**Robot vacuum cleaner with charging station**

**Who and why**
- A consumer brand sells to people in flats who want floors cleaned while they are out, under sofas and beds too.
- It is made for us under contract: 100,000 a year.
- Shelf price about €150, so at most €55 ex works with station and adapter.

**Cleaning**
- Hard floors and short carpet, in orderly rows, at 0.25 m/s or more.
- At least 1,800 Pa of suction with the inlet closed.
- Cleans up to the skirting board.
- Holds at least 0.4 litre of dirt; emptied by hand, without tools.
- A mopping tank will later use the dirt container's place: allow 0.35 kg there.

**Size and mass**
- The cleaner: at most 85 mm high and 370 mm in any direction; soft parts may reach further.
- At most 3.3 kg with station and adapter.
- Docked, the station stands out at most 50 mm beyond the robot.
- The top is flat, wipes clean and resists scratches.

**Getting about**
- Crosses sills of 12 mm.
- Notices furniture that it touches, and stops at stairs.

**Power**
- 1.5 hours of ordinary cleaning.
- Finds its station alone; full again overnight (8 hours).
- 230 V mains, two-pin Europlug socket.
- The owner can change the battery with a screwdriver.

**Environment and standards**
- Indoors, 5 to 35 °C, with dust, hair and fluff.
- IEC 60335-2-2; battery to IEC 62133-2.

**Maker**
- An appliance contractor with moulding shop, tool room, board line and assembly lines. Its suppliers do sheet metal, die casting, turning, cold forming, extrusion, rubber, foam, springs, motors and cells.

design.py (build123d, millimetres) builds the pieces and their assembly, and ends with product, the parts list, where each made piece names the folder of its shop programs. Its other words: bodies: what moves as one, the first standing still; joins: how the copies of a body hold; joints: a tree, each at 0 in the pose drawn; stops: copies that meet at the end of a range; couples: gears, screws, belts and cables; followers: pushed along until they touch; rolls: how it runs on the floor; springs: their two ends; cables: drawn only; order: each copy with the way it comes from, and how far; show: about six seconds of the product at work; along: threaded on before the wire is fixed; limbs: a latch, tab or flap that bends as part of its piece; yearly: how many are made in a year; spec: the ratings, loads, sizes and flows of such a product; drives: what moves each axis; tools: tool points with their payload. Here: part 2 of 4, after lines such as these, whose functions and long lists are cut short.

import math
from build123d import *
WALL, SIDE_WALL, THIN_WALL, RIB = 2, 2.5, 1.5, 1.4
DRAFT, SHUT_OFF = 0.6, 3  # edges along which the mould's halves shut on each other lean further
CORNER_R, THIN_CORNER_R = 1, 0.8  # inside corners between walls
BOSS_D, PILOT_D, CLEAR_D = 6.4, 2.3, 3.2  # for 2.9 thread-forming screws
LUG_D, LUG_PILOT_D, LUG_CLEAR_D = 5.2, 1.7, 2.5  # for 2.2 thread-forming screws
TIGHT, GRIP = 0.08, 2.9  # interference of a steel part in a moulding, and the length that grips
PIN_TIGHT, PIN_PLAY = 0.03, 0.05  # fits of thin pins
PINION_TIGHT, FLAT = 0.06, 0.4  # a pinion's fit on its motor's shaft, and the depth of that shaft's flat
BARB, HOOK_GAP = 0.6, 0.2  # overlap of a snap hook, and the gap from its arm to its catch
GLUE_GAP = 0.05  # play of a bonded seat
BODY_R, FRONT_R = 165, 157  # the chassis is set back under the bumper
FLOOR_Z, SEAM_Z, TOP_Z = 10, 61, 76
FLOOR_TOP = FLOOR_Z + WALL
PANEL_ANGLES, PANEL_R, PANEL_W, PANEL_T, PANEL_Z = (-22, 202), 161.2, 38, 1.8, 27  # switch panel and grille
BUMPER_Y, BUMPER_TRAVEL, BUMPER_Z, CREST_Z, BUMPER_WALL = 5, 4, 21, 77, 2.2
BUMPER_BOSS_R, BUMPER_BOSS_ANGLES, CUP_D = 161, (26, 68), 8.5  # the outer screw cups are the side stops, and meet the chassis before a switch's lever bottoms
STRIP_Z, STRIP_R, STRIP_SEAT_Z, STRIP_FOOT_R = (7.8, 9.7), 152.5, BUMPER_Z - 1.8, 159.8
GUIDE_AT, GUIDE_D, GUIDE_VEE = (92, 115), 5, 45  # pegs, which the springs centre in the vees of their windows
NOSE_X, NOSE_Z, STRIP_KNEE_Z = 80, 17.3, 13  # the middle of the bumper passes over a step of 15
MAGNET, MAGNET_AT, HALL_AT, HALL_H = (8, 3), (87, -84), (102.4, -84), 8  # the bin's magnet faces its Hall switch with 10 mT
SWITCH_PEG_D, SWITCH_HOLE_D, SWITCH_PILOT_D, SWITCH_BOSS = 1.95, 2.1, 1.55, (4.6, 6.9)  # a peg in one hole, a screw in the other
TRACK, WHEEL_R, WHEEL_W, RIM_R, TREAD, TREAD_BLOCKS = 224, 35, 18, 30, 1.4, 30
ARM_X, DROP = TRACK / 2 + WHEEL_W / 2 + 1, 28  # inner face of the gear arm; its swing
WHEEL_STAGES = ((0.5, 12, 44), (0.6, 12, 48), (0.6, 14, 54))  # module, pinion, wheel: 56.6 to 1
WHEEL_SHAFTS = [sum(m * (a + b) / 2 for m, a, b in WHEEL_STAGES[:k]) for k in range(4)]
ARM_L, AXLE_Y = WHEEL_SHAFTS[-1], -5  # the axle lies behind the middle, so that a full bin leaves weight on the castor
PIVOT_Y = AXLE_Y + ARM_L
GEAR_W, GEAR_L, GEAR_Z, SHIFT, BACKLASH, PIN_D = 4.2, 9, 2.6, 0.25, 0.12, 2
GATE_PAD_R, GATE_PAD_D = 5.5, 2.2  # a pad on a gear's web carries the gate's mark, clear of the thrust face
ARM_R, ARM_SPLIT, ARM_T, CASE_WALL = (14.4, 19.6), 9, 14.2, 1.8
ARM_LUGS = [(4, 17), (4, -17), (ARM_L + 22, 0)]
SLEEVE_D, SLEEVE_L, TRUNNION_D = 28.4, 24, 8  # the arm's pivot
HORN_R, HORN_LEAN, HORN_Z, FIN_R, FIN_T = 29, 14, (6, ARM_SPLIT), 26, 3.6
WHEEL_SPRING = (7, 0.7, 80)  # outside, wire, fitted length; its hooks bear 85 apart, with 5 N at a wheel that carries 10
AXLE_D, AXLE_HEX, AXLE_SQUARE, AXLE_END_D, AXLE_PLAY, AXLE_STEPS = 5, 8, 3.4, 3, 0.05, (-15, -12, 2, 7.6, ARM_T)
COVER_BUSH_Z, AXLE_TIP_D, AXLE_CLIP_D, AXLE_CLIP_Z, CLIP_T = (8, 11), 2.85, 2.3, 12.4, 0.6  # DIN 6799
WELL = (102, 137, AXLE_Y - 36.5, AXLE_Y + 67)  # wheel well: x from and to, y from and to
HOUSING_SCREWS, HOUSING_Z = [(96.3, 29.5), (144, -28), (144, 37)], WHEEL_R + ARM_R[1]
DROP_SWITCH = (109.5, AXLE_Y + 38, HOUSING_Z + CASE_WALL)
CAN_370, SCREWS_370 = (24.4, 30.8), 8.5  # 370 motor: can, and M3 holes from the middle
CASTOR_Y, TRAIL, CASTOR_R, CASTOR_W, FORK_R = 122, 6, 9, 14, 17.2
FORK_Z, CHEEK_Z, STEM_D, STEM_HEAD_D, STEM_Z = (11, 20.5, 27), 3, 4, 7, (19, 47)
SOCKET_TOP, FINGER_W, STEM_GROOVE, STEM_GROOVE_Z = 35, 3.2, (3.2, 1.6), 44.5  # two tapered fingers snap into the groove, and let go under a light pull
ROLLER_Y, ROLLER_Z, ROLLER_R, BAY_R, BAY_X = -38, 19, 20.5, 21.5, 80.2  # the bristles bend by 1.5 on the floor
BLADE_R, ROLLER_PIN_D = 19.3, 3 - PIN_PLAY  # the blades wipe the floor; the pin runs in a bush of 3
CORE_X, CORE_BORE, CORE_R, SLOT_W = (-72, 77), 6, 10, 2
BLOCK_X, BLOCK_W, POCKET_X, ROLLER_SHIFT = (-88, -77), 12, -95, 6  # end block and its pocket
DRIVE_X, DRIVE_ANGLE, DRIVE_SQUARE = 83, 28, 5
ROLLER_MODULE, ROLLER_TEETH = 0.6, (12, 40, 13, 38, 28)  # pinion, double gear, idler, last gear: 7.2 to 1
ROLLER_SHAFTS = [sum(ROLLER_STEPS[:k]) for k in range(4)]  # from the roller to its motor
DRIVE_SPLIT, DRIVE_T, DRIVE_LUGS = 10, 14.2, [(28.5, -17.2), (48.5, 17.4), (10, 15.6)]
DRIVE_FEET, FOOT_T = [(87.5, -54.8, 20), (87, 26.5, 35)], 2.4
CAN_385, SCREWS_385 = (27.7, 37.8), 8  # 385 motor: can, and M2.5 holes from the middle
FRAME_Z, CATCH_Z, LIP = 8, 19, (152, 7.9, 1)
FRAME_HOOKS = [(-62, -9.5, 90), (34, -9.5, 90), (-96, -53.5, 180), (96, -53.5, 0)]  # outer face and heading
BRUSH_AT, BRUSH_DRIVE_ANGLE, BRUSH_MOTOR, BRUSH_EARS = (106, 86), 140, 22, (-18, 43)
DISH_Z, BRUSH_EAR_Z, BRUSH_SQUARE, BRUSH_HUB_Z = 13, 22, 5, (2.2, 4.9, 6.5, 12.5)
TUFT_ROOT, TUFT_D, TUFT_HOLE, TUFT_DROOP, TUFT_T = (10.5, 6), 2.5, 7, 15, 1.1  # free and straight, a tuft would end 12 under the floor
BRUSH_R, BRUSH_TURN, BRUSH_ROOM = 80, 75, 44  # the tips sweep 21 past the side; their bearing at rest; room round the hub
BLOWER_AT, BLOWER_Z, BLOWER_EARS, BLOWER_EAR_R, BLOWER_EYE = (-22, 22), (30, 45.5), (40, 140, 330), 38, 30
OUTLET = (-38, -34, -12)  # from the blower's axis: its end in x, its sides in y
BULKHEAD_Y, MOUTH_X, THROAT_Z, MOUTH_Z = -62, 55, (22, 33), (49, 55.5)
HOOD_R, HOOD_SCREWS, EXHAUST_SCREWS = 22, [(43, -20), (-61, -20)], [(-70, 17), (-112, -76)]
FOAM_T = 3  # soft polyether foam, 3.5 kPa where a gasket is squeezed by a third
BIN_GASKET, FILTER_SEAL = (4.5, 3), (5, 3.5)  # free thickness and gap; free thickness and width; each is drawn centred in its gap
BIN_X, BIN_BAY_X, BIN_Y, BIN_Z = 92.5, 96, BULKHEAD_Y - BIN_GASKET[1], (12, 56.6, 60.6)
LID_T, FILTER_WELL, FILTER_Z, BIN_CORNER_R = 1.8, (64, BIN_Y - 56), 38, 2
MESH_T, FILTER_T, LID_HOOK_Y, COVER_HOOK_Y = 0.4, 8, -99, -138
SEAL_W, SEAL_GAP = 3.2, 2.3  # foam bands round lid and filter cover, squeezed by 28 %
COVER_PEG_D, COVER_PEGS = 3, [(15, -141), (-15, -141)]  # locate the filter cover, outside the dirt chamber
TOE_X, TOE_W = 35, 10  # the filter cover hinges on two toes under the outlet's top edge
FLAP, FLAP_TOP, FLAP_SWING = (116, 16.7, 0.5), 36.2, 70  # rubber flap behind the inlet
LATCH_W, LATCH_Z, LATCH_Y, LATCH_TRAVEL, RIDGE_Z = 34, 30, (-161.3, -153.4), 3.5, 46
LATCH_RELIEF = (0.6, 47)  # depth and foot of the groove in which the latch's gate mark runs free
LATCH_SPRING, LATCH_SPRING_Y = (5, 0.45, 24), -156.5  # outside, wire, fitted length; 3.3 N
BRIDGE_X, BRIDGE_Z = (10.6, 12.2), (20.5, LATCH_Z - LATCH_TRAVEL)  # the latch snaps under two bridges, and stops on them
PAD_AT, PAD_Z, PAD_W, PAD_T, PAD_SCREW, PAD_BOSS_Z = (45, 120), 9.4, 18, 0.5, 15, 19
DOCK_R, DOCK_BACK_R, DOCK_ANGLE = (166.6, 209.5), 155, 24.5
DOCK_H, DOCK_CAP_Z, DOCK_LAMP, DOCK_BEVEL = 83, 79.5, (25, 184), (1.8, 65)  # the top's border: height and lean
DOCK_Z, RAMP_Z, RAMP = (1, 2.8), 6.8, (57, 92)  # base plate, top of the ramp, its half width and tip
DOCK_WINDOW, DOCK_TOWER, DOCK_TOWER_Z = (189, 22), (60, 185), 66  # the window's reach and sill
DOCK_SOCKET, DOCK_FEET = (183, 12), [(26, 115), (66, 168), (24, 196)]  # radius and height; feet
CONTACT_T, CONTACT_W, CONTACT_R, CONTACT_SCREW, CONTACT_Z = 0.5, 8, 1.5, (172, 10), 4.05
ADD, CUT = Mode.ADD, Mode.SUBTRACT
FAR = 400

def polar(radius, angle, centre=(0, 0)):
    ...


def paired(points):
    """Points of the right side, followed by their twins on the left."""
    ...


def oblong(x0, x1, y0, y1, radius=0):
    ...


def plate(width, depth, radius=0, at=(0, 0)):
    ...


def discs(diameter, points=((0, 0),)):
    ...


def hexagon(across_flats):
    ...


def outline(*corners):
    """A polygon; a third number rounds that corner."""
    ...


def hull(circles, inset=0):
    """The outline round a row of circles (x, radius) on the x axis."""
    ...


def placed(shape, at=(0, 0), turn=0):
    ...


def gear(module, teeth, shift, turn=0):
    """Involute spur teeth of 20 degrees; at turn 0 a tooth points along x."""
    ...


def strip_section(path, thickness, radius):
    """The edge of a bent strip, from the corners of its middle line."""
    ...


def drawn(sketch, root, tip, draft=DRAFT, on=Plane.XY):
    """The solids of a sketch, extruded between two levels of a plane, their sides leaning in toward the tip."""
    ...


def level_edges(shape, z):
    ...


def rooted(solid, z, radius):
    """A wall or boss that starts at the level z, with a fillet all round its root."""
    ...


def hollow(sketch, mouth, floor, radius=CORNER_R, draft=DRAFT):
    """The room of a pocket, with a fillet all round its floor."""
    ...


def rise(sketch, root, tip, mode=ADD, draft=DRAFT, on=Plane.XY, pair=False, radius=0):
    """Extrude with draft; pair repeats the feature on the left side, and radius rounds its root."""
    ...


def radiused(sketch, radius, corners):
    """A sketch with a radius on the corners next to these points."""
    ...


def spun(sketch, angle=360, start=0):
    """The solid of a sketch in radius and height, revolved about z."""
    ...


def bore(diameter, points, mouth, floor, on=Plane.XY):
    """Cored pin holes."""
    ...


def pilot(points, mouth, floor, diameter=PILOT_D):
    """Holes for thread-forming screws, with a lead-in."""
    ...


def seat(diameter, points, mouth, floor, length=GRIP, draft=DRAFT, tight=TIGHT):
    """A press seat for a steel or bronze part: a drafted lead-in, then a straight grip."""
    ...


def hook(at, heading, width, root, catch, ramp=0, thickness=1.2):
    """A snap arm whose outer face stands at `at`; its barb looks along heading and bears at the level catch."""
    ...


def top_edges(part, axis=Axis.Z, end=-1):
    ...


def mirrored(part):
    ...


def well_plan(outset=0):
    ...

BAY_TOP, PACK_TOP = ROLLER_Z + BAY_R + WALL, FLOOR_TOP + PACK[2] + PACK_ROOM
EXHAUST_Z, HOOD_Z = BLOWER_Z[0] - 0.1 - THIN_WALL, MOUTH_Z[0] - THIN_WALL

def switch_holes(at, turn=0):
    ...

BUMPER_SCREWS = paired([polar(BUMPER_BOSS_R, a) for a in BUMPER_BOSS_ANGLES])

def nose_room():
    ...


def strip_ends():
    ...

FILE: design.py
def make_bumper_strip():
    """Bevelled lower edge: its sides reach under the chassis, where two pegs float in windows of the floor"""
    low, high = STRIP_Z
    peg = (GUIDE_AT[0], GUIDE_AT[1] - BUMPER_Y)
    with BuildPart() as strip:
        add(spun(outline((140, low), (STRIP_FOOT_R, low), (BODY_R - 0.15, STRIP_KNEE_Z), (BODY_R, BUMPER_Z), (BODY_R - 2.3, BUMPER_Z), (BODY_R - 2.45, STRIP_KNEE_Z + 0.2, WALL),
                         (STRIP_FOOT_R - 0.7, high, WALL), (140, high)), 188, -4))
        add(strip_ends(), mode=CUT)
        rise(discs(2 * STRIP_R, [(0, -BUMPER_Y)]), low, high, CUT, 0)
        rise(oblong(peg[0] - 6.5, peg[0] + 6.5, peg[1] - 6.5, peg[1] + 14, 2), low, high, draft=0, pair=True)
        rise(discs(BRUSH_ROOM, [(BRUSH_AT[0], BRUSH_AT[1] - BUMPER_Y)]), low, high, CUT, 0, pair=True)
        rise(discs(GUIDE_D, [peg]), high, FLOOR_TOP + 0.6, draft=0, pair=True)
        rise(discs(GUIDE_D - 2.6, [peg]), low, FLOOR_TOP - 0.7, CUT, pair=True)
        for x, y in BUMPER_SCREWS:
            cup = drawn(discs(CUP_D, [(x, y)]), low, BUMPER_Z)[0]
            add(cup & spun(outline((150, low + 1), (STRIP_FOOT_R, low + 1), (BODY_R - 0.5, STRIP_KNEE_Z + 0.3), (BODY_R - 0.5, BUMPER_Z), (150, BUMPER_Z)), 180))
        add(nose_room(), mode=CUT)
        rise(discs(4.8, BUMPER_SCREWS), low, STRIP_SEAT_Z, CUT)
        bore(LUG_CLEAR_D, BUMPER_SCREWS, STRIP_SEAT_Z, BUMPER_Z)
    return strip.part


# ---------------------------------------------------------------- wheel modules
# A gear arm is drawn along x from its pivot to its axle, with z pointing outboard.

ARM_CIRCLES = [(0, ARM_R[0]), (ARM_L, ARM_R[1])]
ARM_PINS, ARM_AXLE = [(x, 0) for x in WHEEL_SHAFTS[1:3]], [(ARM_L, 0)]
HORN_AT = polar(HORN_R, 90 - HORN_LEAN, (PIVOT_Y, WHEEL_R))  # y and z of the spring's eye
HORN_X, HORN_EDGE = ARM_X + sum(HORN_Z) / 2, 3.2
ANCHOR_Y = HORN_AT[0] - HORN_EDGE - WHEEL_SPRING[2]


def lug_plan(lugs):
    bar = hull([(-2.5, LUG_D / 2), (0, LUG_D / 2)])
    return Sketch([placed(bar, (x, y), math.copysign(90, y) if y else 0) for x, y in lugs])


def gear_case(circles, split, lugs, pins):
    """The deep half of a gear case: floor, wall, screw lugs and blind press seats for the gears' pins."""
    rise(hull(circles), split, 0)
    rise(lug_plan(lugs), split, 0)
    add(hollow(hull(circles, CASE_WALL - 0.2), split, CASE_WALL, THIN_CORNER_R), mode=CUT)
    pilot(lugs, split, 1, LUG_PILOT_D)
    rise(discs(4.4, pins), CASE_WALL, GEAR_Z - 0.2)
    bore(PIN_D - PIN_TIGHT, pins, GEAR_Z, 1)


def gear_cover(circles, split, top, lugs, pins, motor, gaps):
    """The shallow half. Its tapered lip centres it in the case, and has gaps where gears come near; a collar keeps the pinion on its shaft."""
    tray, wall = drawn(hull(circles), split, top)[0], CASE_WALL - 0.2
    passes = Sketch([oblong(*gap, -FAR, FAR) for gap in gaps])
    room = hull(circles, wall + 1.3) + (hull(circles, wall) & passes)
    add(tray.fillet(2, top_edges(tray)))
    rise(lug_plan(lugs), split, split + WALL)
    rise(room, split, top - CASE_WALL, CUT)
    rise(hull(circles, wall + PIN_PLAY) - hull(circles, wall + 1.3) - passes, split, split - THIN_WALL, draft=6)
    bore(LUG_CLEAR_D, lugs, split, split + WALL)
    rise(discs(4.4, pins), top - CASE_WALL, GEAR_Z + GEAR_L + 0.2)
    bore(PIN_D + PIN_PLAY, pins, GEAR_Z + GEAR_L, 13.1)
    rise(discs(PIN_D + 0.6, pins), GEAR_Z + GEAR_L + 0.2, GEAR_Z + GEAR_L + 0.5, CUT, 45)
    rise(discs(6.4, [motor]) - discs(3.4, [motor]), top - CASE_WALL, GEAR_Z + GEAR_W + 0.9, draft=1)


def make_left_arm_case():
    """The motor lies in the sleeve, which is the pivot. The horn takes the spring; the fin trips the drop switch and is the lower stop."""
    up = 90 + HORN_LEAN
    with BuildPart() as case:
        rise(placed(hull([(10, 5), (HORN_R, HORN_EDGE)]), turn=up), HORN_Z[1], HORN_Z[0])
        rise(placed(oblong(13, FIN_R, -FIN_T / 2, FIN_T / 2), turn=up), HORN_Z[0], -11, draft=0.5)
        rise(placed(oblong(13, 17, -0.9, 0.9), turn=up), -11, WELL[0] + 0.15 - ARM_X)  # keeps the wheel off the well's wall
        gear_case(ARM_CIRCLES, ARM_SPLIT, ARM_LUGS, ARM_PINS)
        rise(discs(SLEEVE_D), 0, -SLEEVE_L)
        add(hollow(discs(CAN_370[0] + 0.7), -SLEEVE_L, 0, THIN_CORNER_R), mode=CUT)
        rise(discs(13, ARM_AXLE), 0, CASE_WALL - 5)
        seat(9, ARM_AXLE, CASE_WALL, CASE_WALL - 5)
        bore(6.5, [(0, 0)], 0, CASE_WALL)  # centres the motor's boss
        bore(CLEAR_D, [(0, SCREWS_370), (0, -SCREWS_370)], 0, CASE_WALL)
        bore(2, [polar(HORN_R, up)], *HORN_Z)
    return case.part


def make_right_arm_case():
    with BuildPart() as case:
        add(make_left_arm_case().mirror(Plane.XZ))
    return case.part


def make_arm_cover():
    with BuildPart() as cover:
        gear_cover(ARM_CIRCLES, ARM_SPLIT, ARM_T, ARM_LUGS, ARM_PINS, (0, 0), [(WHEEL_SHAFTS[2] - 8, WHEEL_SHAFTS[2] + 6)])
        rise(oblong(ARM_L - 5.1, ARM_L + 12.6, -5.3, 5.3, 3), ARM_T - CASE_WALL, COVER_BUSH_Z[1] - 0.2)
        rise(discs(9.4, ARM_AXLE), COVER_BUSH_Z[1], COVER_BUSH_Z[0])
        seat(6, ARM_AXLE, *COVER_BUSH_Z)
        rise(oblong(ARM_L - 3.7, ARM_L + 11, -3.7, 3.7, 2), ARM_T, AXLE_CLIP_Z - 0.25, CUT)  # way in for the axle's clip
        bore(AXLE_END_D + 0.3, ARM_AXLE, COVER_BUSH_Z[1], ARM_T)
        rise(discs(TRUNNION_D + 4), ARM_T, WELL[1] - ARM_X - 0.1)
        rise(discs(TRUNNION_D), ARM_T, ARM_T + 4)
        rise(discs(TRUNNION_D - 3.6), ARM_T + 4, ARM_T, CUT)
    return cover.part


def gear_web(module, teeth, hub_d, depth=2.2):
    """Cores a wheel out between hub and rim."""
    rise(discs(module * (teeth - 3) - 3.2) - discs(hub_d), 0, depth, CUT, 3)


def gate_pad():
    rise(discs(GATE_PAD_D, [(GATE_PAD_R, 0)]), 0, GEAR_W - 1, draft=-3)


def flatted(diameter):
    return discs(diameter) - oblong(diameter / 2 - FLAT, diameter, -diameter, diameter)


def pinion(module, teeth, shaft_d):
    with BuildPart() as part:
        rise(gear(module, teeth, SHIFT), 0, GEAR_W + 0.8, draft=0)
        rise(flatted(shaft_d - PINION_TIGHT), 0, GEAR_L, CUT, 0)
    return part.part


def double_gear(wheel, small):
    """A wheel with a gap toward -x, and a pinion with a tooth toward +x."""
    with BuildPart() as part:
        rise(gear(*wheel, -SHIFT, 180 / wheel[1]), 0, GEAR_W, draft=0)
        rise(gear(*small, SHIFT), GEAR_W, GEAR_L, draft=0)
        gear_web(*wheel, 6)
        gate_pad()
        bore(PIN_D + 0.1, [(0, 0)], 0, GEAR_L)
    return part.part


def make_wheel_pinion():
    return pinion(*WHEEL_STAGES[0][:2], 2)


def make_first_gear():
    return double_gear(WHEEL_STAGES[0][::2], WHEEL_STAGES[1][:2])


def make_second_gear():
    return double_gear(WHEEL_STAGES[1][::2], WHEEL_STAGES[2][:2])


def make_axle_gear():
    module, teeth = WHEEL_STAGES[2][::2]
    with BuildPart() as part:
        rise(gear(module, teeth, -SHIFT, 180 / teeth), 0, GEAR_W + 0.8, draft=0)
        gear_web(module, teeth, 9, 2.8)
        rise(discs(8.6), GEAR_W + 0.8, COVER_BUSH_Z[0] - AXLE_STEPS[2] - 0.2)
        rise(plate(AXLE_SQUARE - TIGHT, AXLE_SQUARE - TIGHT), 0, ARM_SPLIT, CUT, 0)
    return part.part


def make_axle():
    """The hexagon head drives the wheel, the square takes the last gear, and a clip in the groove keeps all three on the arm."""
    head, neck, square, journal, end = AXLE_STEPS
    with BuildPart() as axle:
        rise(hexagon(AXLE_HEX), head, neck, draft=0)
        rise(discs(AXLE_D - AXLE_PLAY), neck, square, draft=0)
        rise(plate(AXLE_SQUARE, AXLE_SQUARE), square, journal, draft=0)
        rise(discs(AXLE_END_D - AXLE_PLAY), journal, COVER_BUSH_Z[1], draft=0)
        rise(discs(AXLE_TIP_D), COVER_BUSH_Z[1], end, draft=0)
        chamfer(top_edges(axle), 0.3)
        rise(discs(AXLE_D) - discs(AXLE_CLIP_D), AXLE_CLIP_Z, AXLE_CLIP_Z + CLIP_T + 0.05, CUT, 0)
    return axle.part


WHEEL_Z = (-1 - WHEEL_W, -1)
TYRE_KEYS = 6


def make_wheel():
    """A disc toward the inside, ribs and rim toward the arm; keys on the rim drive the tyre."""
    inner, outer = WHEEL_Z
    hub_end = CASE_WALL - 5.2
    with BuildPart() as wheel:
        rise(discs(2 * RIM_R + 3), inner + 1.5, inner)
        rise(discs(2 * RIM_R), inner + 1.5, outer)
        rise(discs(2 * RIM_R - 3.8) - discs(13), outer, inner + WALL, CUT)
        rise(discs(14), outer, hub_end, CUT)
        rise(discs(15) - discs(9.6), hub_end + 0.1, AXLE_STEPS[1] + WALL, CUT)
        for k in range(TYRE_KEYS):
            rise(placed(oblong(4, RIM_R - 1, -RIB / 2, RIB / 2), turn=k * 360 / TYRE_KEYS), inner + WALL, hub_end - 1)
            rise(placed(oblong(RIM_R - 1, RIM_R + 1, -1.2, 1.2), turn=k * 360 / TYRE_KEYS), inner + 1.5, outer - 3)
        # radii up the ribs' ends, then round the floor between them
        feet = set(level_edges(wheel.part, inner + WALL).vertices())
        fillet(wheel.edges().filter_by(lambda edge: len(feet.intersection(edge.vertices())) == 1), CORNER_R)
        fillet(level_edges(wheel.part, inner + WALL), THIN_CORNER_R)
        rise(hexagon(AXLE_HEX + 0.25), inner, AXLE_STEPS[1], CUT)
        bore(AXLE_D - AXLE_PLAY - TIGHT, [(0, 0)], AXLE_STEPS[1], outer)
    return wheel.part


def make_tyre():
    """Two staggered rows of blocks; it is keyed and bonded to the rim."""
    inner, outer = WHEEL_Z[0] + 1.5, WHEEL_Z[1]
    middle, step = (inner + outer) / 2, 360 / TREAD_BLOCKS
    with BuildPart() as tyre:
        for edge, phase in ((inner, 0), (outer, step / 2)):
            with BuildSketch(mode=Mode.PRIVATE) as row:
                Circle(WHEEL_R)
                with PolarLocations(WHEEL_R, TREAD_BLOCKS, phase):
                    Rectangle(2 * TREAD, 2.4, mode=CUT)
            rise(row.sketch, middle, edge, draft=0)
        rise(discs(2 * RIM_R + GLUE_GAP), inner, outer, CUT)
        for k in range(TYRE_KEYS):
            rise(placed(oblong(RIM_R - 2, RIM_R + 1, -1.2, 1.2), turn=k * 360 / TYRE_KEYS), inner, outer - 3, CUT)
    return tyre.part


def wheel_arch(outset=0):
    x0, x1 = WELL[0] - outset, ARM_X - 0.2 + outset
    drum = drawn(discs(2 * (WHEEL_R + 0.9 + outset), [(AXLE_Y, WHEEL_R - 0.2)]), 90, 130, 0, Plane.YZ)[0]
    arch = (drum & drawn(oblong(x0 - 0.2, x1 + 0.4, -FAR, FAR), WHEEL_R, TOP_Z)[0]).solid()
    return arch.fillet(THIN_CORNER_R + outset, arch.edges().filter_by(GeomType.ELLIPSE))


FIN_STOP_Y = PIVOT_Y - (HOUSING_Z + CASE_WALL - WHEEL_R) * math.tan(math.radians(DROP - HORN_LEAN)) - FIN_T / 2 / math.cos(math.radians(DROP - HORN_LEAN))
FIN_SLOT = (ARM_X - 12, ARM_X + ARM_SPLIT + 3, FIN_STOP_Y, WELL[3] - 3)


def saddles():
    """The bearings of the arm's sleeve and trunnion, half in the chassis and half in the housing."""
    return drawn(discs(SLEEVE_D + 0.1, [(PIVOT_Y, WHEEL_R)]), WELL[0] - 3, WELL[0] + 4, 0, Plane.YZ) + drawn(discs(TRUNNION_D + 0.2, [(PIVOT_Y, WHEEL_R)]), WELL[1] - 1, WELL[1] + 3, 0, Plane.YZ)


def saddle_plugs():
    """The steel that fills the housing's saddles."""
    return [saddle & drawn(oblong(WELL[0] - 3, WELL[1] + 3, -FAR, FAR), WHEEL_R, HOUSING_Z, SHUT_OFF)[0] for saddle in saddles()]


def make_right_wheel_housing():
    """Closes the well and the arm's saddles; carries the spring's anchor and the drop switch."""
    deck, (peg, screw) = HOUSING_Z + CASE_WALL, switch_holes(DROP_SWITCH)
    with BuildPart() as housing:
        rise(well_plan(CASE_WALL + 0.2), WHEEL_R, deck)
        arch = wheel_arch(THIN_WALL + 0.1)
        add([arch, rooted(arch.split(Plane.XY.offset(deck)), deck, CORNER_R) & drawn(well_plan(CASE_WALL + 0.2), WHEEL_R, TOP_Z)[0]])
        for x, y in HOUSING_SCREWS:
            rise(oblong(x - 3, x + 7, y - 3, y + 3, 2.5) if x < ARM_X else oblong(x - 7, x + 3.5, y - 3.5, y + 3.5, 3), WHEEL_R, WHEEL_R + WALL)
        add(hollow(well_plan(0.2), WHEEL_R, HOUSING_Z), mode=CUT)
        add(wheel_arch(), mode=CUT)
        bore(CLEAR_D, HOUSING_SCREWS, WHEEL_R, WHEEL_R + WALL)
        add(saddles(), mode=CUT)
        rise(oblong(*FIN_SLOT) + oblong(ARM_X + HORN_Z[0] - 1, FIN_SLOT[1], FIN_STOP_Y - 4, FIN_SLOT[3]), deck, HOUSING_Z, CUT, 0)
        rise(discs(SWITCH_PEG_D, [peg]), deck, deck + GRIP, draft=0)
        rise(discs(SWITCH_BOSS[0], [screw]), HOUSING_Z, deck - SWITCH_BOSS[1])
        pilot([screw], deck, deck - SWITCH_BOSS[1], SWITCH_PILOT_D)
        # anchor: the spring's hook drops into the slot
        rise(oblong(HORN_X - 1.3, HORN_X + 1.3, ANCHOR_Y - 11, ANCHOR_Y + 0.08), deck, HORN_AT[1] + 4.5, radius=CORNER_R)
        rise(plate(6, 1.8, at=(HORN_X, ANCHOR_Y - 4)), HORN_AT[1] + 4.5, HORN_AT[1] - 0.6, CUT)
    return housing.part


def make_left_wheel_housing():
    return mirrored(make_right_wheel_housing())


# ---------------------------------------------------------------- castor


def make_castor_fork():
    """A cup round the roller, with two cheeks for its pin; their edges lead a step in under the roller."""
    skirt, roof, top = FORK_Z
    ramp = outline((FORK_R, top), (FORK_R, skirt), (12, skirt), (1, CHEEK_Z, 3), (-9, CHEEK_Z, 2), (-12, skirt), (-FORK_R, skirt), (-FORK_R, top))
    cheek = rooted(drawn(oblong(CASTOR_W / 2 + 0.2, CASTOR_W / 2 + 2.6, -FORK_R, FORK_R), roof, CHEEK_Z)[0], roof, CORNER_R)
    cheek = cheek & drawn(discs(2 * FORK_R - 2), roof + 0.5, CHEEK_Z)[0] & drawn(ramp, 0, FORK_R, 0, Plane.YZ)[0]
    with BuildPart() as fork:
        add(spun(outline((0, roof), (FORK_R - 1.9, roof, 1.5), (FORK_R - 1.6, skirt), (FORK_R, skirt), (FORK_R - 0.3, roof + WALL, 3), (4, roof + WALL, CORNER_R), (3.9, top), (0, top))))
        add([cheek, cheek.mirror(Plane.YZ)])
        bore(STEM_D - TIGHT, [(0, 0)], roof, top)
        bore(3 - TIGHT, [(-TRAIL, CASTOR_R)], -FORK_R, FORK_R, Plane.YZ)
    return fork.part


def make_castor_roller():
    half = CASTOR_W / 2
    with BuildPart() as roller:
        with BuildSketch(Plane.XZ):
            with BuildLine():
                ThreePointArc((CASTOR_R - 2.2, -half), (CASTOR_R, 0), (CASTOR_R - 2.2, half))
                Polyline((CASTOR_R - 2.2, half), (1.68, half), (1.6, 0), (1.68, -half), (CASTOR_R - 2.2, -half))
            make_face()
        revolve(axis=Axis.Z)
        for side in (-1, 1):
            rise(discs(11.2) - discs(6), side * half, side * 1.2, CUT, 1.5)
    return roller.part


def make_castor_stem():
    with BuildPart() as stem:
        rise(discs(STEM_HEAD_D), STEM_Z[0], FORK_Z[1], draft=0)
        rise(discs(STEM_D), FORK_Z[1], STEM_Z[1], draft=0)
        chamfer(top_edges(stem), 0.6)
        rise(discs(STEM_D + 1) - discs(STEM_GROOVE[0]), STEM_GROOVE_Z - STEM_GROOVE[1] / 2, STEM_GROOVE_Z + STEM_GROOVE[1] / 2, CUT, 0)
    return stem.part


# ---------------------------------------------------------------- roller and its drive
# The drive is drawn about the roller's axis: x forward, y up, z to the right.

DRIVE_CIRCLES = [(0, 11.6), (ROLLER_SHAFTS[1], 14.6), (ROLLER_SHAFTS[3], 15)]
DRIVE_PINS = [(x, 0) for x in ROLLER_SHAFTS[1:3]]
DRIVE_FRAME = Plane.XY.rotated((0, 0, -DRIVE_ANGLE))  # level, as the case lies in the robot
LAYER_Z = GEAR_Z + GEAR_L - GEAR_W
JOURNAL_Z = (GEAR_Z + GEAR_L + 0.2, GEAR_Z + GEAR_L + 3.2)


def make_drive_case():
    motor = ROLLER_SHAFTS[3]
    with BuildPart() as case:
        for (x, y, z), reach in zip(DRIVE_FEET, (6, -10)):
            y, z = y - ROLLER_Y, z - ROLLER_Z
            rise(oblong(y - math.copysign(4, reach), y + reach, z - 0.05, z + FOOT_T + 0.05), DRIVE_SPLIT, 0, on=DRIVE_FRAME)
            rise(plate(CLEAR_D + 0.1, 6, at=(y, z + 1)), 0, x - DRIVE_X + CLEAR_D / 2, CUT, on=DRIVE_FRAME)  # open slot for the screw
        gear_case(DRIVE_CIRCLES, DRIVE_SPLIT, DRIVE_LUGS, DRIVE_PINS)
        rise(discs(17.6), CASE_WALL, 4, draft=2)
        seat(14, [(0, 0)], 4, 0, 2.4, 2)
        rise(discs(4.3, DRIVE_PINS[:1]), GEAR_Z - 0.2, LAYER_Z - 0.2, draft=1)
        seat(PIN_D, DRIVE_PINS[:1], LAYER_Z - 0.2, 1, tight=PIN_TIGHT)
        bore(10.1, [(motor, 0)], 0, CASE_WALL)
        bore(2.8, [(motor, SCREWS_385), (motor, -SCREWS_385)], 0, CASE_WALL)
    return case.part


def make_drive_cover():
    with BuildPart() as cover:
        gear_cover(DRIVE_CIRCLES, DRIVE_SPLIT, DRIVE_T, DRIVE_LUGS, DRIVE_PINS, (ROLLER_SHAFTS[3], 0), [(-FAR, 4), (ROLLER_SHAFTS[1] - 6.5, ROLLER_SHAFTS[1] + 6.5)])
        rise(discs(10.4), DRIVE_T - CASE_WALL, JOURNAL_Z[0])
        rise(discs(10.4), DRIVE_T, JOURNAL_Z[1] + 1.1, draft=2)
        seat(7, [(0, 0)], *JOURNAL_Z, 2.4, 2)
    return cover.part


def make_roller_pinion():
    return pinion(ROLLER_MODULE, ROLLER_TEETH[0], 2.3)


def make_roller_double_gear():
    return double_gear((ROLLER_MODULE, ROLLER_TEETH[1]), (ROLLER_MODULE, ROLLER_TEETH[2]))


def make_roller_idler():
    teeth = ROLLER_TEETH[3]
    with BuildPart() as part:
        rise(gear(ROLLER_MODULE, teeth, -SHIFT, 180 / teeth), 0, GEAR_W, draft=0)
        gear_web(ROLLER_MODULE, teeth, 6)
        gate_pad()
        bore(PIN_D + 0.1, [(0, 0)], 0, GEAR_W)
    return part.part


def make_roller_gear():
    """It runs in two bushes, with play for nylon to swell, and its hub has the square socket for the roller."""
    top = LAYER_Z + GEAR_W
    with BuildPart() as part:
        rise(gear(ROLLER_MODULE, ROLLER_TEETH[4], SHIFT), LAYER_Z, top, draft=0)
        rise(discs(11.4), LAYER_Z, 4.2)
        rise(discs(9.8), 4.2, 0.2, draft=0)
        rise(discs(3.85), top, JOURNAL_Z[1] - 0.4, draft=0)
        rise(discs(13) - discs(6.6), top, LAYER_Z + 1.8, CUT, 3)
        rise(plate(DRIVE_SQUARE + 0.2, DRIVE_SQUARE + 0.2), 0.2, LAYER_Z + 1, CUT)
    return part.part


def core_section():
    """A square tube with a channel on each side."""
    tube = CORE_BORE / 2 + THIN_WALL
    quarter = [(tube, -tube), (tube, -SLOT_W / 2 - THIN_WALL), (CORE_R, -SLOT_W / 2 - THIN_WALL), (CORE_R, -SLOT_W / 2), (tube, -SLOT_W / 2), (tube, SLOT_W / 2), (CORE_R, SLOT_W / 2),
               (CORE_R, SLOT_W / 2 + THIN_WALL), (tube, SLOT_W / 2 + THIN_WALL)]
    return [p for x, y in [(1, 0), (0, 1), (-1, 0), (0, -1)] for p in [(a * x - b * y, a * y + b * x) for a, b in quarter]]


CORE_L, ROW_ROOT = CORE_X[1] - CORE_X[0], CORE_BORE / 2 + THIN_WALL
BLADE = (CORE_L - 1, BLADE_R - ROW_ROOT, SLOT_W)


def make_roller_core():
    with BuildPart() as core:
        rise(outline(*core_section()) - plate(CORE_BORE, CORE_BORE), 0, CORE_L, draft=0)
    return core.part


def make_roller_blade():
    with BuildPart() as blade:
        rise(plate(*BLADE[:2], 0.5), 0, BLADE[2], draft=0)
    return blade.part


def make_bristle_row():
    """A strip brush: nylon tufts in a spine."""
    height, tufts = ROLLER_R - ROW_ROOT, 24
    pitch = BLADE[0] / tufts
    with BuildPart() as row:
        with BuildSketch():
            Rectangle(BLADE[0], 6, align=(Align.CENTER, Align.MIN))
            with Locations(*[((k + 0.5 - tufts / 2) * pitch, 5) for k in range(tufts)]):
                Polygon((-1.2, 0), (1.2, 0), (2.6, height - 5), (-2.6, height - 5), align=None)
        extrude(amount=SLOT_W)
    return row.part


def roller_cap():
    """A disc that keeps hair off the bearing, and a plug for the core; the core lies toward -z."""
    rise(discs(2 * (ROLLER_Z - FLOOR_Z) - 0.6), 0, WALL)
    rise(plate(CORE_BORE - GLUE_GAP, CORE_BORE - GLUE_GAP), 0, -10)


def make_drive_cap():
    with BuildPart() as cap:
        roller_cap()
        rise(plate(DRIVE_SQUARE + 0.2, DRIVE_SQUARE + 0.2, 0.5), WALL, DRIVE_X + ROLLER_SHIFT - 0.4 - CORE_X[1])
        chamfer(top_edges(cap), 0.3)
        rise(discs(2.8), -10, 8, CUT)
    return cap.part


def make_idle_cap():
    with BuildPart() as cap:
        roller_cap()
        rise(discs(7), WALL, CORE_X[0] - BLOCK_X[1] - 0.3)
        seat(ROLLER_PIN_D, [(0, 0)], -10, CORE_X[0] - BLOCK_X[1] - 0.3, tight=PIN_TIGHT)
    return cap.part


def make_end_block():
    """Holds the roller's idle bush and lies in a pocket of the chassis."""
    length = BLOCK_X[1] - BLOCK_X[0]
    with BuildPart() as block:
        rise(plate(BLOCK_W, BLOCK_W, 3), 0, length)
        seat(6, [(0, 0)], 0, 3)
        rise(discs(4.6), 3, length - THIN_WALL, CUT)
    return block.part


LIP_Y = ROLLER_Y - 19.5

FRAME_ARMS = [((x, y), heading, 7.6, FLOOR_Z, CATCH_Z, 1) for x, y, heading in FRAME_HOOKS]


def make_roller_frame():
    """Snaps in under the roller and pulls off again by one end; it traps the end block and carries the rubber lip."""
    front, rear, pocket = FRAME_HOOKS[0][1], BULKHEAD_Y - 2, BLOCK_W / 2 - 0.5
    left, right, waist = FRAME_HOOKS[2][0], FRAME_HOOKS[3][0], ROLLER_Y - 10.5
    with BuildPart() as frame:
        rise(outline((left, rear, 3), (right, rear, 3), (right, waist), (DRIVE_X - 1, waist, 1), (DRIVE_X - 1, front, 4), (left, front, 4)), FLOOR_Z, FRAME_Z, draft=25)
        rise(oblong(CORE_X[0] - 1, CORE_X[1] + 1, ROLLER_Y - 18.7, ROLLER_Y + 18.7, 3), FRAME_Z, FLOOR_Z, CUT, 0)
        rise(plate(LIP[0], THIN_WALL + 0.1, at=(2.5, LIP_Y - 0.8)), FRAME_Z, FRAME_Z - 3, draft=0)
        for x in (BLOCK_X[0] + 2, BLOCK_X[1] - 4):
            rise(plate(RIB + 0.2, 2 * pocket, at=(x, ROLLER_Y)), FLOOR_Z, ROLLER_Z - BLOCK_W / 2)
        rise(plate(WALL, 2 * pocket, at=(BLOCK_X[0] - 1.05, ROLLER_Y)), FLOOR_Z, ROLLER_Z + 3)
        for arm in FRAME_ARMS:
            hook(*arm)
    return frame.part


def make_rubber_lip():
    with BuildPart() as lip:
        rise(plate(*LIP[:2], 0.5), 0, LIP[2], draft=0)
    return lip.part


# ---------------------------------------------------------------- side brushes


def tuft_places():
    return [Rot(0, 0, 120 * k) * Pos(TUFT_ROOT[0], 0, TUFT_ROOT[1]) * Rot(0, TUFT_DROOP, 0) for k in range(3)]


def brush_hub_blank():
    low, sunk, floor, top = BRUSH_HUB_Z
    reach, crown = polar(TUFT_HOLE, -TUFT_DROOP, TUFT_ROOT)[0], floor + 2
    with BuildPart() as hub:
        for k in range(3):
            rise(placed(outline((0, -5), (reach, -2.7, 1), (reach, 2.7, 1), (0, 5)), turn=120 * k), low, crown, draft=2)
        add(spun(outline((TUFT_ROOT[0] - 1, crown), (reach + 1, floor - 0.2), (reach + 1, crown))), mode=CUT)  # the arms fall with their tufts
        rise(discs(16), low, crown, draft=2)
        rise(discs(12), crown, top, draft=2)
        rise(plate(BRUSH_SQUARE + 0.2, BRUSH_SQUARE + 0.2), top, floor, CUT)
        rise(discs(4.8), low, sunk, CUT)
        bore(LUG_CLEAR_D, [(0, 0)], sunk, floor)
    return hub.part


def make_brush_hub():
    """Three soft arms, each drilled for a tuft."""
    hole = spun(outline((0, -0.3 * TUFT_D), (TUFT_D / 2, 0), (TUFT_D / 2, TUFT_HOLE + 2), (0, TUFT_HOLE + 2))).moved(Plane.YZ.location)
    with BuildPart() as hub:
        add(brush_hub_blank())
        add([hole.moved(place) for place in tuft_places()], mode=CUT)
    return hub.part


def make_tuft():
    """Drawn as it lies, bent, with its outer half pressed on the floor; its origin is on the floor under the hub."""
    fan_r, fan_z = polar(TUFT_HOLE + 1, -TUFT_DROOP, TUFT_ROOT)
    lying = TUFT_T / 2 - 0.2
    knee = (fan_z - lying) / math.tan(math.radians(TUFT_DROOP))
    with BuildPart() as tuft:
        for k in range(-2, 3):
            rise(placed(oblong(0, BRUSH_R - fan_r, -0.45, 0.45), (fan_r + 0.5, 0.3 * k), 2.4 * k), -1, TUFT_ROOT[1], draft=0)
        rise(strip_section([(fan_r, fan_z), (fan_r + knee, lying), (BRUSH_R, lying)], TUFT_T, 70), -10, 10, Mode.INTERSECT, 0, Plane.XZ)
        add(drawn(discs(TUFT_D - 0.04), 0, TUFT_HOLE + 3, 0, Plane.YZ)[0].moved(tuft_places()[0]))
    return tuft.part


# ---------------------------------------------------------------- air path


def hood_plan(inset=0):
    """From the wide mouth, which runs on past the bulkhead, to a half round over the blower's eye."""
    r, ends = HOOD_R - inset, []
    for side in (1, -1):
        corner = (side * (MOUTH_X + THIN_WALL - inset), BULKHEAD_Y + 10)
        bearing = math.degrees(math.atan2(corner[1] - BLOWER_AT[1], corner[0] - BLOWER_AT[0]))
        ends.append([(corner[0], BULKHEAD_Y - 10), corner, polar(r, bearing + side * math.degrees(math.acos(r / math.dist(corner, BLOWER_AT))), BLOWER_AT)])
    with BuildSketch() as sketch:
        with BuildLine():
            Polyline(*ends[0][::-1], *ends[1])
            ThreePointArc(ends[0][2], polar(r, 100, BLOWER_AT), ends[1][2])
        make_face()
        for side in ends:
            fillet(sketch.vertices().sort_by_distance((*side[1], 0))[0], 10)
    return sketch.sketch


def behind_bulkhead():
    return drawn(oblong(-FAR, FAR, -FAR, BULKHEAD_Y + 0.5), 0, TOP_Z, 0)


def hood_body(inset, height, radius):
    body = drawn(hood_plan(inset), MOUTH_Z[0], height, 2)[0]
    return body.fillet(radius, top_edges(body))


def hood_room():
    return hood_body(THIN_WALL, MOUTH_Z[1], 1)


def make_inlet_hood():
    low, high = MOUTH_Z
    with BuildPart() as hood:
        add(hood_body(0, high + THIN_WALL, 2.5))
        add(behind_bulkhead(), mode=CUT)
        rise(oblong(-MOUTH_X - 4.5, MOUTH_X + 4.5, BULKHEAD_Y, BULKHEAD_Y + WALL), low, high + 3.5)
        add(hood_room(), mode=CUT)
    return hood.part


def make_inlet_floor():
    with BuildPart() as floor:
        rise(hood_plan(-0.5) - oblong(-FAR, FAR, -FAR, BULKHEAD_Y + 0.5), MOUTH_Z[0], HOOD_Z)
        rise(oblong(-MOUTH_X - 4.5, MOUTH_X + 4.5, BULKHEAD_Y, BULKHEAD_Y + WALL), MOUTH_Z[0], BAY_TOP + 0.2)
        fillet(level_edges(floor.part, HOOD_Z).sort_by_distance((0, BULKHEAD_Y, HOOD_Z))[0], THIN_CORNER_R)
        for x, y in HOOD_SCREWS:
            rise(oblong(x + math.copysign(4, x), x - math.copysign(16, x), y - 4, y + 4, 3.5), MOUTH_Z[0], HOOD_Z)
        rise((hood_plan(THIN_WALL + 0.15) - hood_plan(THIN_WALL + 1.35)) & oblong(-FAR, FAR, BULKHEAD_Y + 4, FAR), MOUTH_Z[0], MOUTH_Z[0] + 1, draft=0)  # locates the hood
        bore(BLOWER_EYE + 2, [BLOWER_AT], HOOD_Z, MOUTH_Z[0])
        bore(CLEAR_D, HOOD_SCREWS, HOOD_Z, MOUTH_Z[0])
    return floor.part


def exhaust_plan(inset=0, past=0):
    """From the blower's outlet, between roller and left wheel, to the grille; past lengthens both ends."""
    start, rear, front = BLOWER_AT[0] + OUTLET[0] + 4 + past, BLOWER_AT[1] + OUTLET[1] - 1.9 + inset, BLOWER_AT[1] + OUTLET[2] + 1.9 - inset
    left, right = -WELL[0] + 2.5 + inset, -BAY_X - 2.4 - inset
    ahead, behind = WELL[2] - 2.7 - inset, BULKHEAD_Y + 2.9 + inset
    bend = -BIN_BAY_X + 1.7 - 0.4 * inset  # round the corner of the bin's bay
    mouth = [[polar(side * (15.8 - inset), PANEL_ANGLES[1] + 90, polar(r, PANEL_ANGLES[1])) for r in (PANEL_R - 14, PANEL_R - PANEL_T - 0.2 + past)] for side in (-1, 1)]
    return outline((start, front), (left, front, 22 - inset), (left, ahead, 3.5 + inset), (mouth[0][0][0], ahead), mouth[0][1], mouth[1][1], (*mouth[1][0], 10),
                   (bend - 9.5, behind - 9.5, 4), (bend, behind, 7 + inset), (right, behind, 8 - inset), (right, rear, 2 + inset), (start, rear))


def make_exhaust_duct():
    floor, top = EXHAUST_Z + THIN_WALL, BLOWER_Z[1] + 0.1
    room = drawn(exhaust_plan(1.7, 2), floor, top, -DRAFT)[0]
    socket = drawn(oblong(BLOWER_AT[0] + OUTLET[0] - 0.5, 0, -FAR, FAR), floor, top, -DRAFT)[0]  # square for the blower's outlet
    with BuildPart() as duct:
        rise(exhaust_plan(), EXHAUST_Z, floor, draft=0)
        rise(exhaust_plan(), floor, top)
        add([room.fillet(THIN_CORNER_R, level_edges(room, floor)), room & socket], mode=CUT)
        for x, y in EXHAUST_SCREWS:
            rise(oblong(x - 4, x + 4, y + math.copysign(4, y), y - math.copysign(12, y), 3.5), EXHAUST_Z, floor, draft=0)
        bore(CLEAR_D, EXHAUST_SCREWS, EXHAUST_Z, floor)
    return duct.part


def make_exhaust_lid():
    low = BLOWER_Z[1] + 0.1
    with BuildPart() as lid:
        rise(exhaust_plan(), low, low + THIN_WALL, draft=0)
        rise((exhaust_plan(1.7, 2) - exhaust_plan(2.9, 4)) & oblong(-138, -64, -FAR, FAR), low, low - 1, draft=0)  # locates it in the duct
    return lid.part


def make_bin_gasket():
    """Narrow lands seal the throat, the hood's mouth, and the seam round the lid's filter well."""
    seam_x, seam_z = FILTER_WELL[0], FILTER_Z - THIN_WALL
    with BuildPart() as gasket:
        rise(oblong(-MOUTH_X - 3.5, MOUTH_X + 3.5, THROAT_Z[0] - 3.5, seam_z, 3), 0, BIN_GASKET[0], draft=0)
        rise(oblong(-seam_x - 2.5, seam_x + 2.5, THROAT_Z[1], MOUTH_Z[1] + 2.8, 2), 0, BIN_GASKET[0], draft=0)
        rise(oblong(2 - seam_x, seam_x - 2, seam_z + 1.2, MOUTH_Z[0] - 3.5, 2), 0, BIN_GASKET[0], CUT, 0)
        for window in (THROAT_Z, MOUTH_Z):
            rise(oblong(-MOUTH_X, MOUTH_X, *window, 2), 0, BIN_GASKET[0], CUT, 0)
    return gasket.part


def make_eye_gasket():
    with BuildPart() as gasket:
        rise(discs(2 * HOOD_R - 1) - discs(BLOWER_EYE + 2), 0, FOAM_T, draft=0)
    return gasket.part


# ---------------------------------------------------------------- dust bin

LID_Z = (BIN_Z[1], BIN_Z[1] + LID_T)
POCKET_W = LATCH_W + 5
LID_CATCH_Z, COVER_CATCH_Z = BIN_Z[1] - 12, BIN_Z[1] - 8
FILTER = (2 * (FILTER_WELL[0] - LID_T) - 0.8, BIN_Y - FILTER_WELL[1] - 2 * LID_T - 0.8)
PREFILTER = tuple(size - 2 * FILTER_SEAL[1] - 0.6 for size in FILTER)
FILTER_Y, FILTER_TOP = (BIN_Y + FILTER_WELL[1]) / 2, FILTER_Z + MESH_T + FOAM_T + FILTER_T
LID_HOOK_W = 12  # at the root
LID_ARMS = [((x, LID_HOOK_Y), heading, LID_HOOK_W, LID_Z[0], LID_CATCH_Z, 0.7) for x, heading in ((BIN_X + 1, 180), (-BIN_X - 1, 0))]
COVER_ARM = ((0, COVER_HOOK_Y), 90, 8, LID_Z[1], COVER_CATCH_Z, 1)
POCKET_Y, SHAFT_Y = LATCH_Y[1] + 0.5, COVER_HOOK_Y + 2.1  # front walls of the latch's pocket, and of the shaft for the filter cover's hook


def bin_plan(inset=0, radius=None):
    return discs(2 * (radius or BODY_R - inset)) & oblong(inset - BIN_X, BIN_X - inset, -FAR, BIN_Y - inset, 6 - inset)


def chamber_plan(inset=0):
    """The dirt chamber; the latch's pocket and the hook's shaft are walled off from it."""
    outset = LID_T + inset
    plan = bin_plan(WALL + inset) - oblong(-POCKET_W / 2 - outset, POCKET_W / 2 + outset, -FAR, SHAFT_Y + outset, 1 + outset)
    return radiused(plan, BIN_CORNER_R - inset, paired([(BIN_X, -BODY_R), (POCKET_W / 2, -BODY_R)])) if inset < BIN_CORNER_R else plan


def skirt_plan(outset=0):
    """Of the filter cover, a seal's gap inside the lid's well."""
    outset += 0.4 - SEAL_GAP
    return plate(FILTER[0] + 2 * outset, FILTER[1] + 2 * outset, max(1.5 + outset, 0.5), (0, FILTER_Y))


def bridge_rooms():
    """Under the latch's bridges, and through the floor of its pocket."""
    wedge = drawn(oblong(*BRIDGE_X, -FAR, 0), BRIDGE_Z[0], BIN_Z[0], -SHUT_OFF)[0]
    room = wedge & drawn(oblong(0, POCKET_W, LATCH_Y[0] - 1.1, POCKET_Y - 0.2), BRIDGE_Z[0], BIN_Z[0], -DRAFT)[0]
    return [room, room.mirror(Plane.YZ)]


def bin_crown():
    """Bounds the back wall where it stands above the rim; its ends lean in."""
    return drawn(oblong(0.4 - BIN_BAY_X, BIN_BAY_X - 0.4, -FAR, FILTER_WELL[1]), *BIN_Z[1:], SHUT_OFF)[0]


def bin_notches():
    """For the latch, and for the lid's filter well."""
    return drawn(plate(LATCH_W + 0.4, 7, at=(0, 1.5 - BODY_R)), BIN_Z[2], BRIDGE_Z[1] - 0.4) + drawn(plate(2 * FILTER_WELL[0] + 0.4, 5, at=(0, BIN_Y - 1)), BIN_Z[1], FILTER_Z - THIN_WALL - 0.1)


def bin_throat():
    return drawn(oblong(-MOUTH_X, MOUTH_X, *THROAT_Z, 3), -BIN_Y - 1, 4 - BIN_Y, on=Plane.XZ)[0]


def filter_room():
    half, rear = FILTER_WELL
    return hollow(oblong(LID_T - half, half - LID_T, rear + LID_T, BIN_Y - LID_T, 1.5), LID_Z[1], FILTER_Z, THIN_CORNER_R)


def lid_outlet():
    return drawn(oblong(-MOUTH_X, MOUTH_X, FILTER_TOP + 0.2, MOUTH_Z[1], 2), -BIN_Y - 1, 3 - BIN_Y, on=Plane.XZ)[0]


def make_bin():
    """A smoked tub whose curved back is the robot's rear wall, with a recess for the latch."""
    low, rim, top = BIN_Z
    floor, inside = low + WALL, discs(2 * (BODY_R - WALL))
    pocket = drawn(inside & oblong(-POCKET_W / 2, POCKET_W / 2, -FAR, POCKET_Y), top, floor)[0]
    uprights = pocket.edges().filter_by(lambda edge: floor + 1 < edge.center().Z < rim).sort_by(Axis.Y)[-2:]
    with BuildPart() as tub:
        rise(bin_plan() + ((discs(2 * BODY_R) - inside) & oblong(0.3 - BIN_BAY_X, BIN_BAY_X - 0.3, -FAR, 0)), top, low)
        # side guides, and lugs for the lid's hooks
        rise(oblong(BIN_X - 1.5, BIN_BAY_X + 0.1, BIN_Y - 10, BIN_Y - 12), rim, low + 1, pair=True)
        rise(oblong(BIN_X - 1, BIN_X + 0.9, LID_HOOK_Y - LID_HOOK_W / 2, LID_HOOK_Y + LID_HOOK_W / 2), rim, LID_CATCH_Z, pair=True)
        chamfer(level_edges(tub.part, low).filter_by(lambda edge: abs(edge.center().X) > BIN_BAY_X - 1), CORNER_R)  # the wings clear the bay's radii
        add(hollow(chamber_plan(), top, floor), mode=CUT)
        add(pocket.fillet(THIN_CORNER_R, [*level_edges(pocket, floor), *uprights]), mode=CUT)
        add(hollow(oblong(-POCKET_W / 2, POCKET_W / 2, POCKET_Y + THIN_WALL, SHAFT_Y, BIN_CORNER_R), top, floor), mode=CUT)
        rise(oblong(0, POCKET_W / 2 + LATCH_RELIEF[0], LATCH_Y[0] - 0.7, LATCH_Y[0] + 3.4), top, LATCH_RELIEF[1], CUT)
        rise(discs(2 * (BODY_R - WALL) + 0.2), top, rim, CUT)
        add(drawn(discs(FAR), rim, top, 0)[0] - bin_crown(), mode=CUT)
        add([*bin_notches(), bin_throat()], mode=CUT)
        # bridges for the latch, seats of spring and magnet
        rise(oblong(*BRIDGE_X, LATCH_Y[0] - 1.9, POCKET_Y + 0.5), *BRIDGE_Z, pair=True)
        add(bridge_rooms(), mode=CUT)
        rise(discs(3.9, [(0, LATCH_SPRING_Y)]), floor, floor + 17, draft=1)
        x, y = MAGNET_AT
        slot = oblong(x - 0.1, BIN_X, y - MAGNET[0] / 2 - 0.15, y + MAGNET[0] / 2 + 0.15)
        rise(oblong(x - 1.7, BIN_X - 1.5, y - 5.7, y + 5.7), floor, floor + 5)
        add(drawn(slot, floor, floor + 5, -DRAFT)[0] & drawn(chamber_plan(), top, floor)[0], mode=CUT)
    return tub.part


def make_bin_lid():
    """Its well holds mesh, foam and pleated filter, and opens forward above them"""
    low, top = LID_Z
    half, rear = FILTER_WELL
    with BuildPart() as lid:
        rise(bin_plan(0, BODY_R - WALL - 0.2) - plate(LATCH_W + 0.4, 14, at=(0, LATCH_Y[0] - 3.4)) - oblong(-11, 11, -FAR, COVER_HOOK_Y + HOOK_GAP, 2), low, top, draft=0)
        rise(chamber_plan(SEAL_GAP) - chamber_plan(SEAL_GAP + THIN_WALL) - oblong(1 - half, half - 1, BIN_Y - 10, 0), low, low - FOAM_T - 0.5)  # backs the seal
        rise(oblong(-half, half, rear, BIN_Y), low, FILTER_Z - THIN_WALL)
        rise(oblong(-half, half, rear, BIN_Y - 5.6), low, FILTER_Z, radius=CORNER_R)  # the radius ends behind the seal
        add(filter_room(), mode=CUT)
        rise(Sketch([plate(17, 19.5, 2, (19 * (k - 2.5), FILTER_Y + y)) for k in range(6) for y in (-10.75, 10.75)]), FILTER_Z, FILTER_Z - THIN_WALL, CUT)
        add(lid_outlet(), mode=CUT)
        rise(oblong(-8, 8, COVER_HOOK_Y + HOOK_GAP, SHAFT_Y - 0.3), low, COVER_CATCH_Z)  # catch for the filter cover; it also locates the lid
        bore(COVER_PEG_D + 0.2, COVER_PEGS, low, top)
        # finger tabs, with hooks that clasp the bin and let go at about 10 N each
        rise(oblong(BIN_X - 4, BIN_X + 2.7, LID_HOOK_Y - 16, LID_HOOK_Y + 16, 2), low, top, draft=0, pair=True)
        rise(oblong(BIN_X - 0.8, BIN_X + 1, LID_HOOK_Y - LID_HOOK_W / 2 - 0.3, LID_HOOK_Y + LID_HOOK_W / 2 + 0.3), low, top, CUT, 0, pair=True)
        for arm in LID_ARMS:
            hook(*arm)
    return lid.part


def make_lid_seal():
    """Runs round the dirt chamber, from one side of the filter well to the other"""
    with BuildPart() as seal:
        rise(chamber_plan(SEAL_GAP - SEAL_W) - chamber_plan(SEAL_GAP) - oblong(0.5 - FILTER_WELL[0], FILTER_WELL[0] - 0.5, BIN_Y - 10, 0), 0, FOAM_T, draft=0)
    return seal.part


def make_inlet_flap():
    """Bonded along its top edge inside the bin: the air lifts it, and it falls shut to keep the dirt in"""
    with BuildPart() as flap:
        rise(oblong(-FLAP[0] / 2, FLAP[0] / 2, -FLAP[1], 0, 1), 0, FLAP[2], draft=0)
    return flap.part


def make_filter_cover():
    """Lifted by its finger tab, it unhooks and swings up on its toes; its skirt presses on the filter's frame"""
    low, (half, rear) = LID_Z[1], FILTER_WELL
    front, sill = BIN_Y - LID_T - SEAL_GAP, MOUTH_Z[1] - 0.05
    toe = outline((front - 1.2, sill + 0.5), (front - 1.1, sill - THIN_WALL), (BIN_Y - 0.6, sill - THIN_WALL), (BIN_Y - 0.6, sill), (front - 0.2, sill), (front - 0.2, sill + 0.5))
    with BuildPart() as cover:
        rise(oblong(-half - 2, half + 2, rear - 2, BIN_Y - 1, 4) + oblong(-19, 19, COVER_HOOK_Y - 7, rear + 4, 4), low, low + LID_T, draft=0)
        rise(discs(COVER_PEG_D, COVER_PEGS), low, LID_Z[0] + 0.2, draft=8)
        rise(skirt_plan() - skirt_plan(-RIB), low, FILTER_TOP)
        rise(plate(2 * MOUTH_X + 2, 10, at=(0, BIN_Y - 2)), FILTER_TOP, sill, CUT)  # for the outlet
        rise(toe, TOE_X - TOE_W / 2, TOE_X + TOE_W / 2, draft=0, on=Plane.YZ, pair=True)
        rise(oblong(-4.3, 4.3, COVER_HOOK_Y, COVER_HOOK_Y + 1.8), low, low + LID_T, CUT, 0)
        hook(*COVER_ARM)
    return cover.part


def make_cover_seal():
    """Lies round the cover's skirt, and presses on the walls of the filter well"""
    with BuildPart() as seal:
        rise(skirt_plan(SEAL_W) - skirt_plan(), 0, FOAM_T, draft=0)
    return seal.part


def make_filter_foam():
    with BuildPart() as foam:
        rise(plate(*PREFILTER, 2), 0, FOAM_T, draft=0)
    return foam.part


def make_filter_seal():
    """Lies round mesh and foam, under the pleated filter's frame, so that no dust passes it by"""
    thickness, width = FILTER_SEAL
    with BuildPart() as seal:
        rise(plate(*FILTER, 2) - plate(FILTER[0] - 2 * width, FILTER[1] - 2 * width, 1), 0, thickness, draft=0)
    return seal.part


def make_latch():
    """Pressed down by its ridge, it draws the catch from behind the shell's rim; two barbed legs keep it in the bin. Drawn as seen from behind, z rearward."""
    face, back, top = -LATCH_Y[0], -LATCH_Y[1], BIN_Z[1] - 0.3
    roof = BIN_Z[0] + WALL + LATCH_SPRING[2]
    half, leg, catch = POCKET_W / 2 - 0.6, BRIDGE_X[0] - HOOK_GAP, BRIDGE_Z[0]
    with BuildPart() as latch:
        rise(oblong(-half, half, LATCH_Z, top), face - 1, back)
        fillet(level_edges(latch.part, back).filter_by(Axis.Y), THIN_CORNER_R)
        rise(oblong(-half, half, LATCH_Z, top), face - 1, face, draft=0)
        rise(oblong(0.3 - LATCH_W / 2, LATCH_W / 2 - 0.3, LATCH_Z, BIN_Z[2]), face - 1.6, face + 0.6, draft=0)
        for x0, x1, z0, z1 in ((1.6 - half, half - 1.6, roof + 1.6, top - 1.6), (1.6 - half, -4.6, LATCH_Z + 1.6, roof), (4.6, half - 1.6, LATCH_Z + 1.6, roof)):
            add(hollow(oblong(x0, x1, z0, z1, CORNER_R), back, face - 1.6, THIN_CORNER_R), mode=CUT)
        add(hollow(oblong(-3.1, 3.1, LATCH_Z - 2, roof, 0.6), back, face - 1.6, 0.5), mode=CUT)  # the spring seats between its radii
        rise(oblong(2 - LATCH_W / 2, LATCH_W / 2 - 2, RIDGE_Z - 1.6, RIDGE_Z + 1.6, 1.4), face + 0.6, BODY_R - 0.3, draft=8)
        for k in (1, 2):
            rise(oblong(4 - LATCH_W / 2, LATCH_W / 2 - 4, RIDGE_Z + 4 * k - 0.6, RIDGE_Z + 4 * k + 0.6, 0.5), face + 0.6, face + 1.1, draft=8)
        rise(oblong(half - 9, half - 1, top - 1.5, top - 0.2), back, back - 0.25, draft=0, pair=True)  # pads that bear the gasket's push
        rise(oblong(half - 0.5, half + 0.3, top - 6, top - 0.5), face - 1, back + 1, pair=True)  # take up the pocket's draft
        # legs, and the catch with a lead-in of 22 degrees toward the front
        rise(outline((leg - 1.3, LATCH_Z + 0.5), (leg - 1.2, catch - 2.4), (leg - 0.2, catch - 2.4), (BRIDGE_X[0] + BARB + 0.1, catch - 0.5), (BRIDGE_X[0] + BARB + 0.1, catch), (leg, catch),
                     (leg, LATCH_Z + 0.5)), face - 1, back + 1.5, pair=True)
        rise(outline((BIN_Z[2] - 1, face + 0.6), (SEAM_Z + 2.2, face + 0.6), (SEAM_Z + 2.2, face + 0.1), (BIN_Z[2], face - 6.3), (BIN_Z[2] - 0.9, face - 6.3), (BIN_Z[2] - 1, face - 1.6)),
             -8, 8, draft=0, on=Plane.YZ)
    return latch.part


# ---------------------------------------------------------------- dock, about the bumper's centre


def dock_plan(inset=0):
    ring = discs(2 * (DOCK_BACK_R - inset), [(0, DOCK_R[1] - DOCK_BACK_R)]) - discs(2 * (DOCK_R[0] + inset))
    apex = (0, inset / math.sin(math.radians(DOCK_ANGLE)))
    with BuildSketch() as sketch:
        add(ring & outline(apex, polar(FAR, 90 - DOCK_ANGLE, apex), polar(FAR, 90 + DOCK_ANGLE, apex)))
        corners = sketch.vertices().sort_by(Axis.Y)
        fillet(corners[:2], 6 - inset)
        fillet(sketch.vertices().sort_by(Axis.Y)[-2:], 10 - inset)
    return sketch.sketch


def ramp_plan(inset=0):
    """Two prongs for the contacts, and between them room for the castor."""
    half, tip, slot, end = RAMP[0] - inset, RAMP[1] + inset, FORK_R + 2 + inset, CASTOR_Y - BUMPER_Y + FORK_R + 3 + inset
    side = [(half, DOCK_R[0] + 4), (half, tip, 9 - inset), (slot, tip, 9 - inset), (slot, end, 14 + inset)]
    return outline(*side, *[(-p[0], *p[1:]) for p in side[::-1]])


DOCK_LEAN = (DOCK_CAP_Z - DOCK_Z[1]) * math.tan(math.radians(DRAFT))
DOCK_TOWERS = paired([DOCK_TOWER])
CONTACT_SCREWS = paired([(PAD_AT[0], CONTACT_SCREW[0])])
DOCK_END = Plane((*polar(DOCK_SOCKET[0], 90 - DOCK_ANGLE), DOCK_SOCKET[1]), x_dir=(*polar(1, 90 - DOCK_ANGLE), 0), z_dir=(*polar(1, -DOCK_ANGLE), 0))


def contact_slot(start, end):
    return oblong(PAD_AT[0] - CONTACT_W / 2 - 0.8, PAD_AT[0] + CONTACT_W / 2 + 0.8, start, end, 1)


def dock_wall():
    return drawn(dock_plan(), DOCK_Z[1], DOCK_CAP_Z)[0] - drawn(dock_plan(WALL), DOCK_Z[1], DOCK_CAP_Z)[0]


def dock_window_room():
    return drawn(discs(2 * DOCK_WINDOW[0]), DOCK_H, DOCK_WINDOW[1])[0]
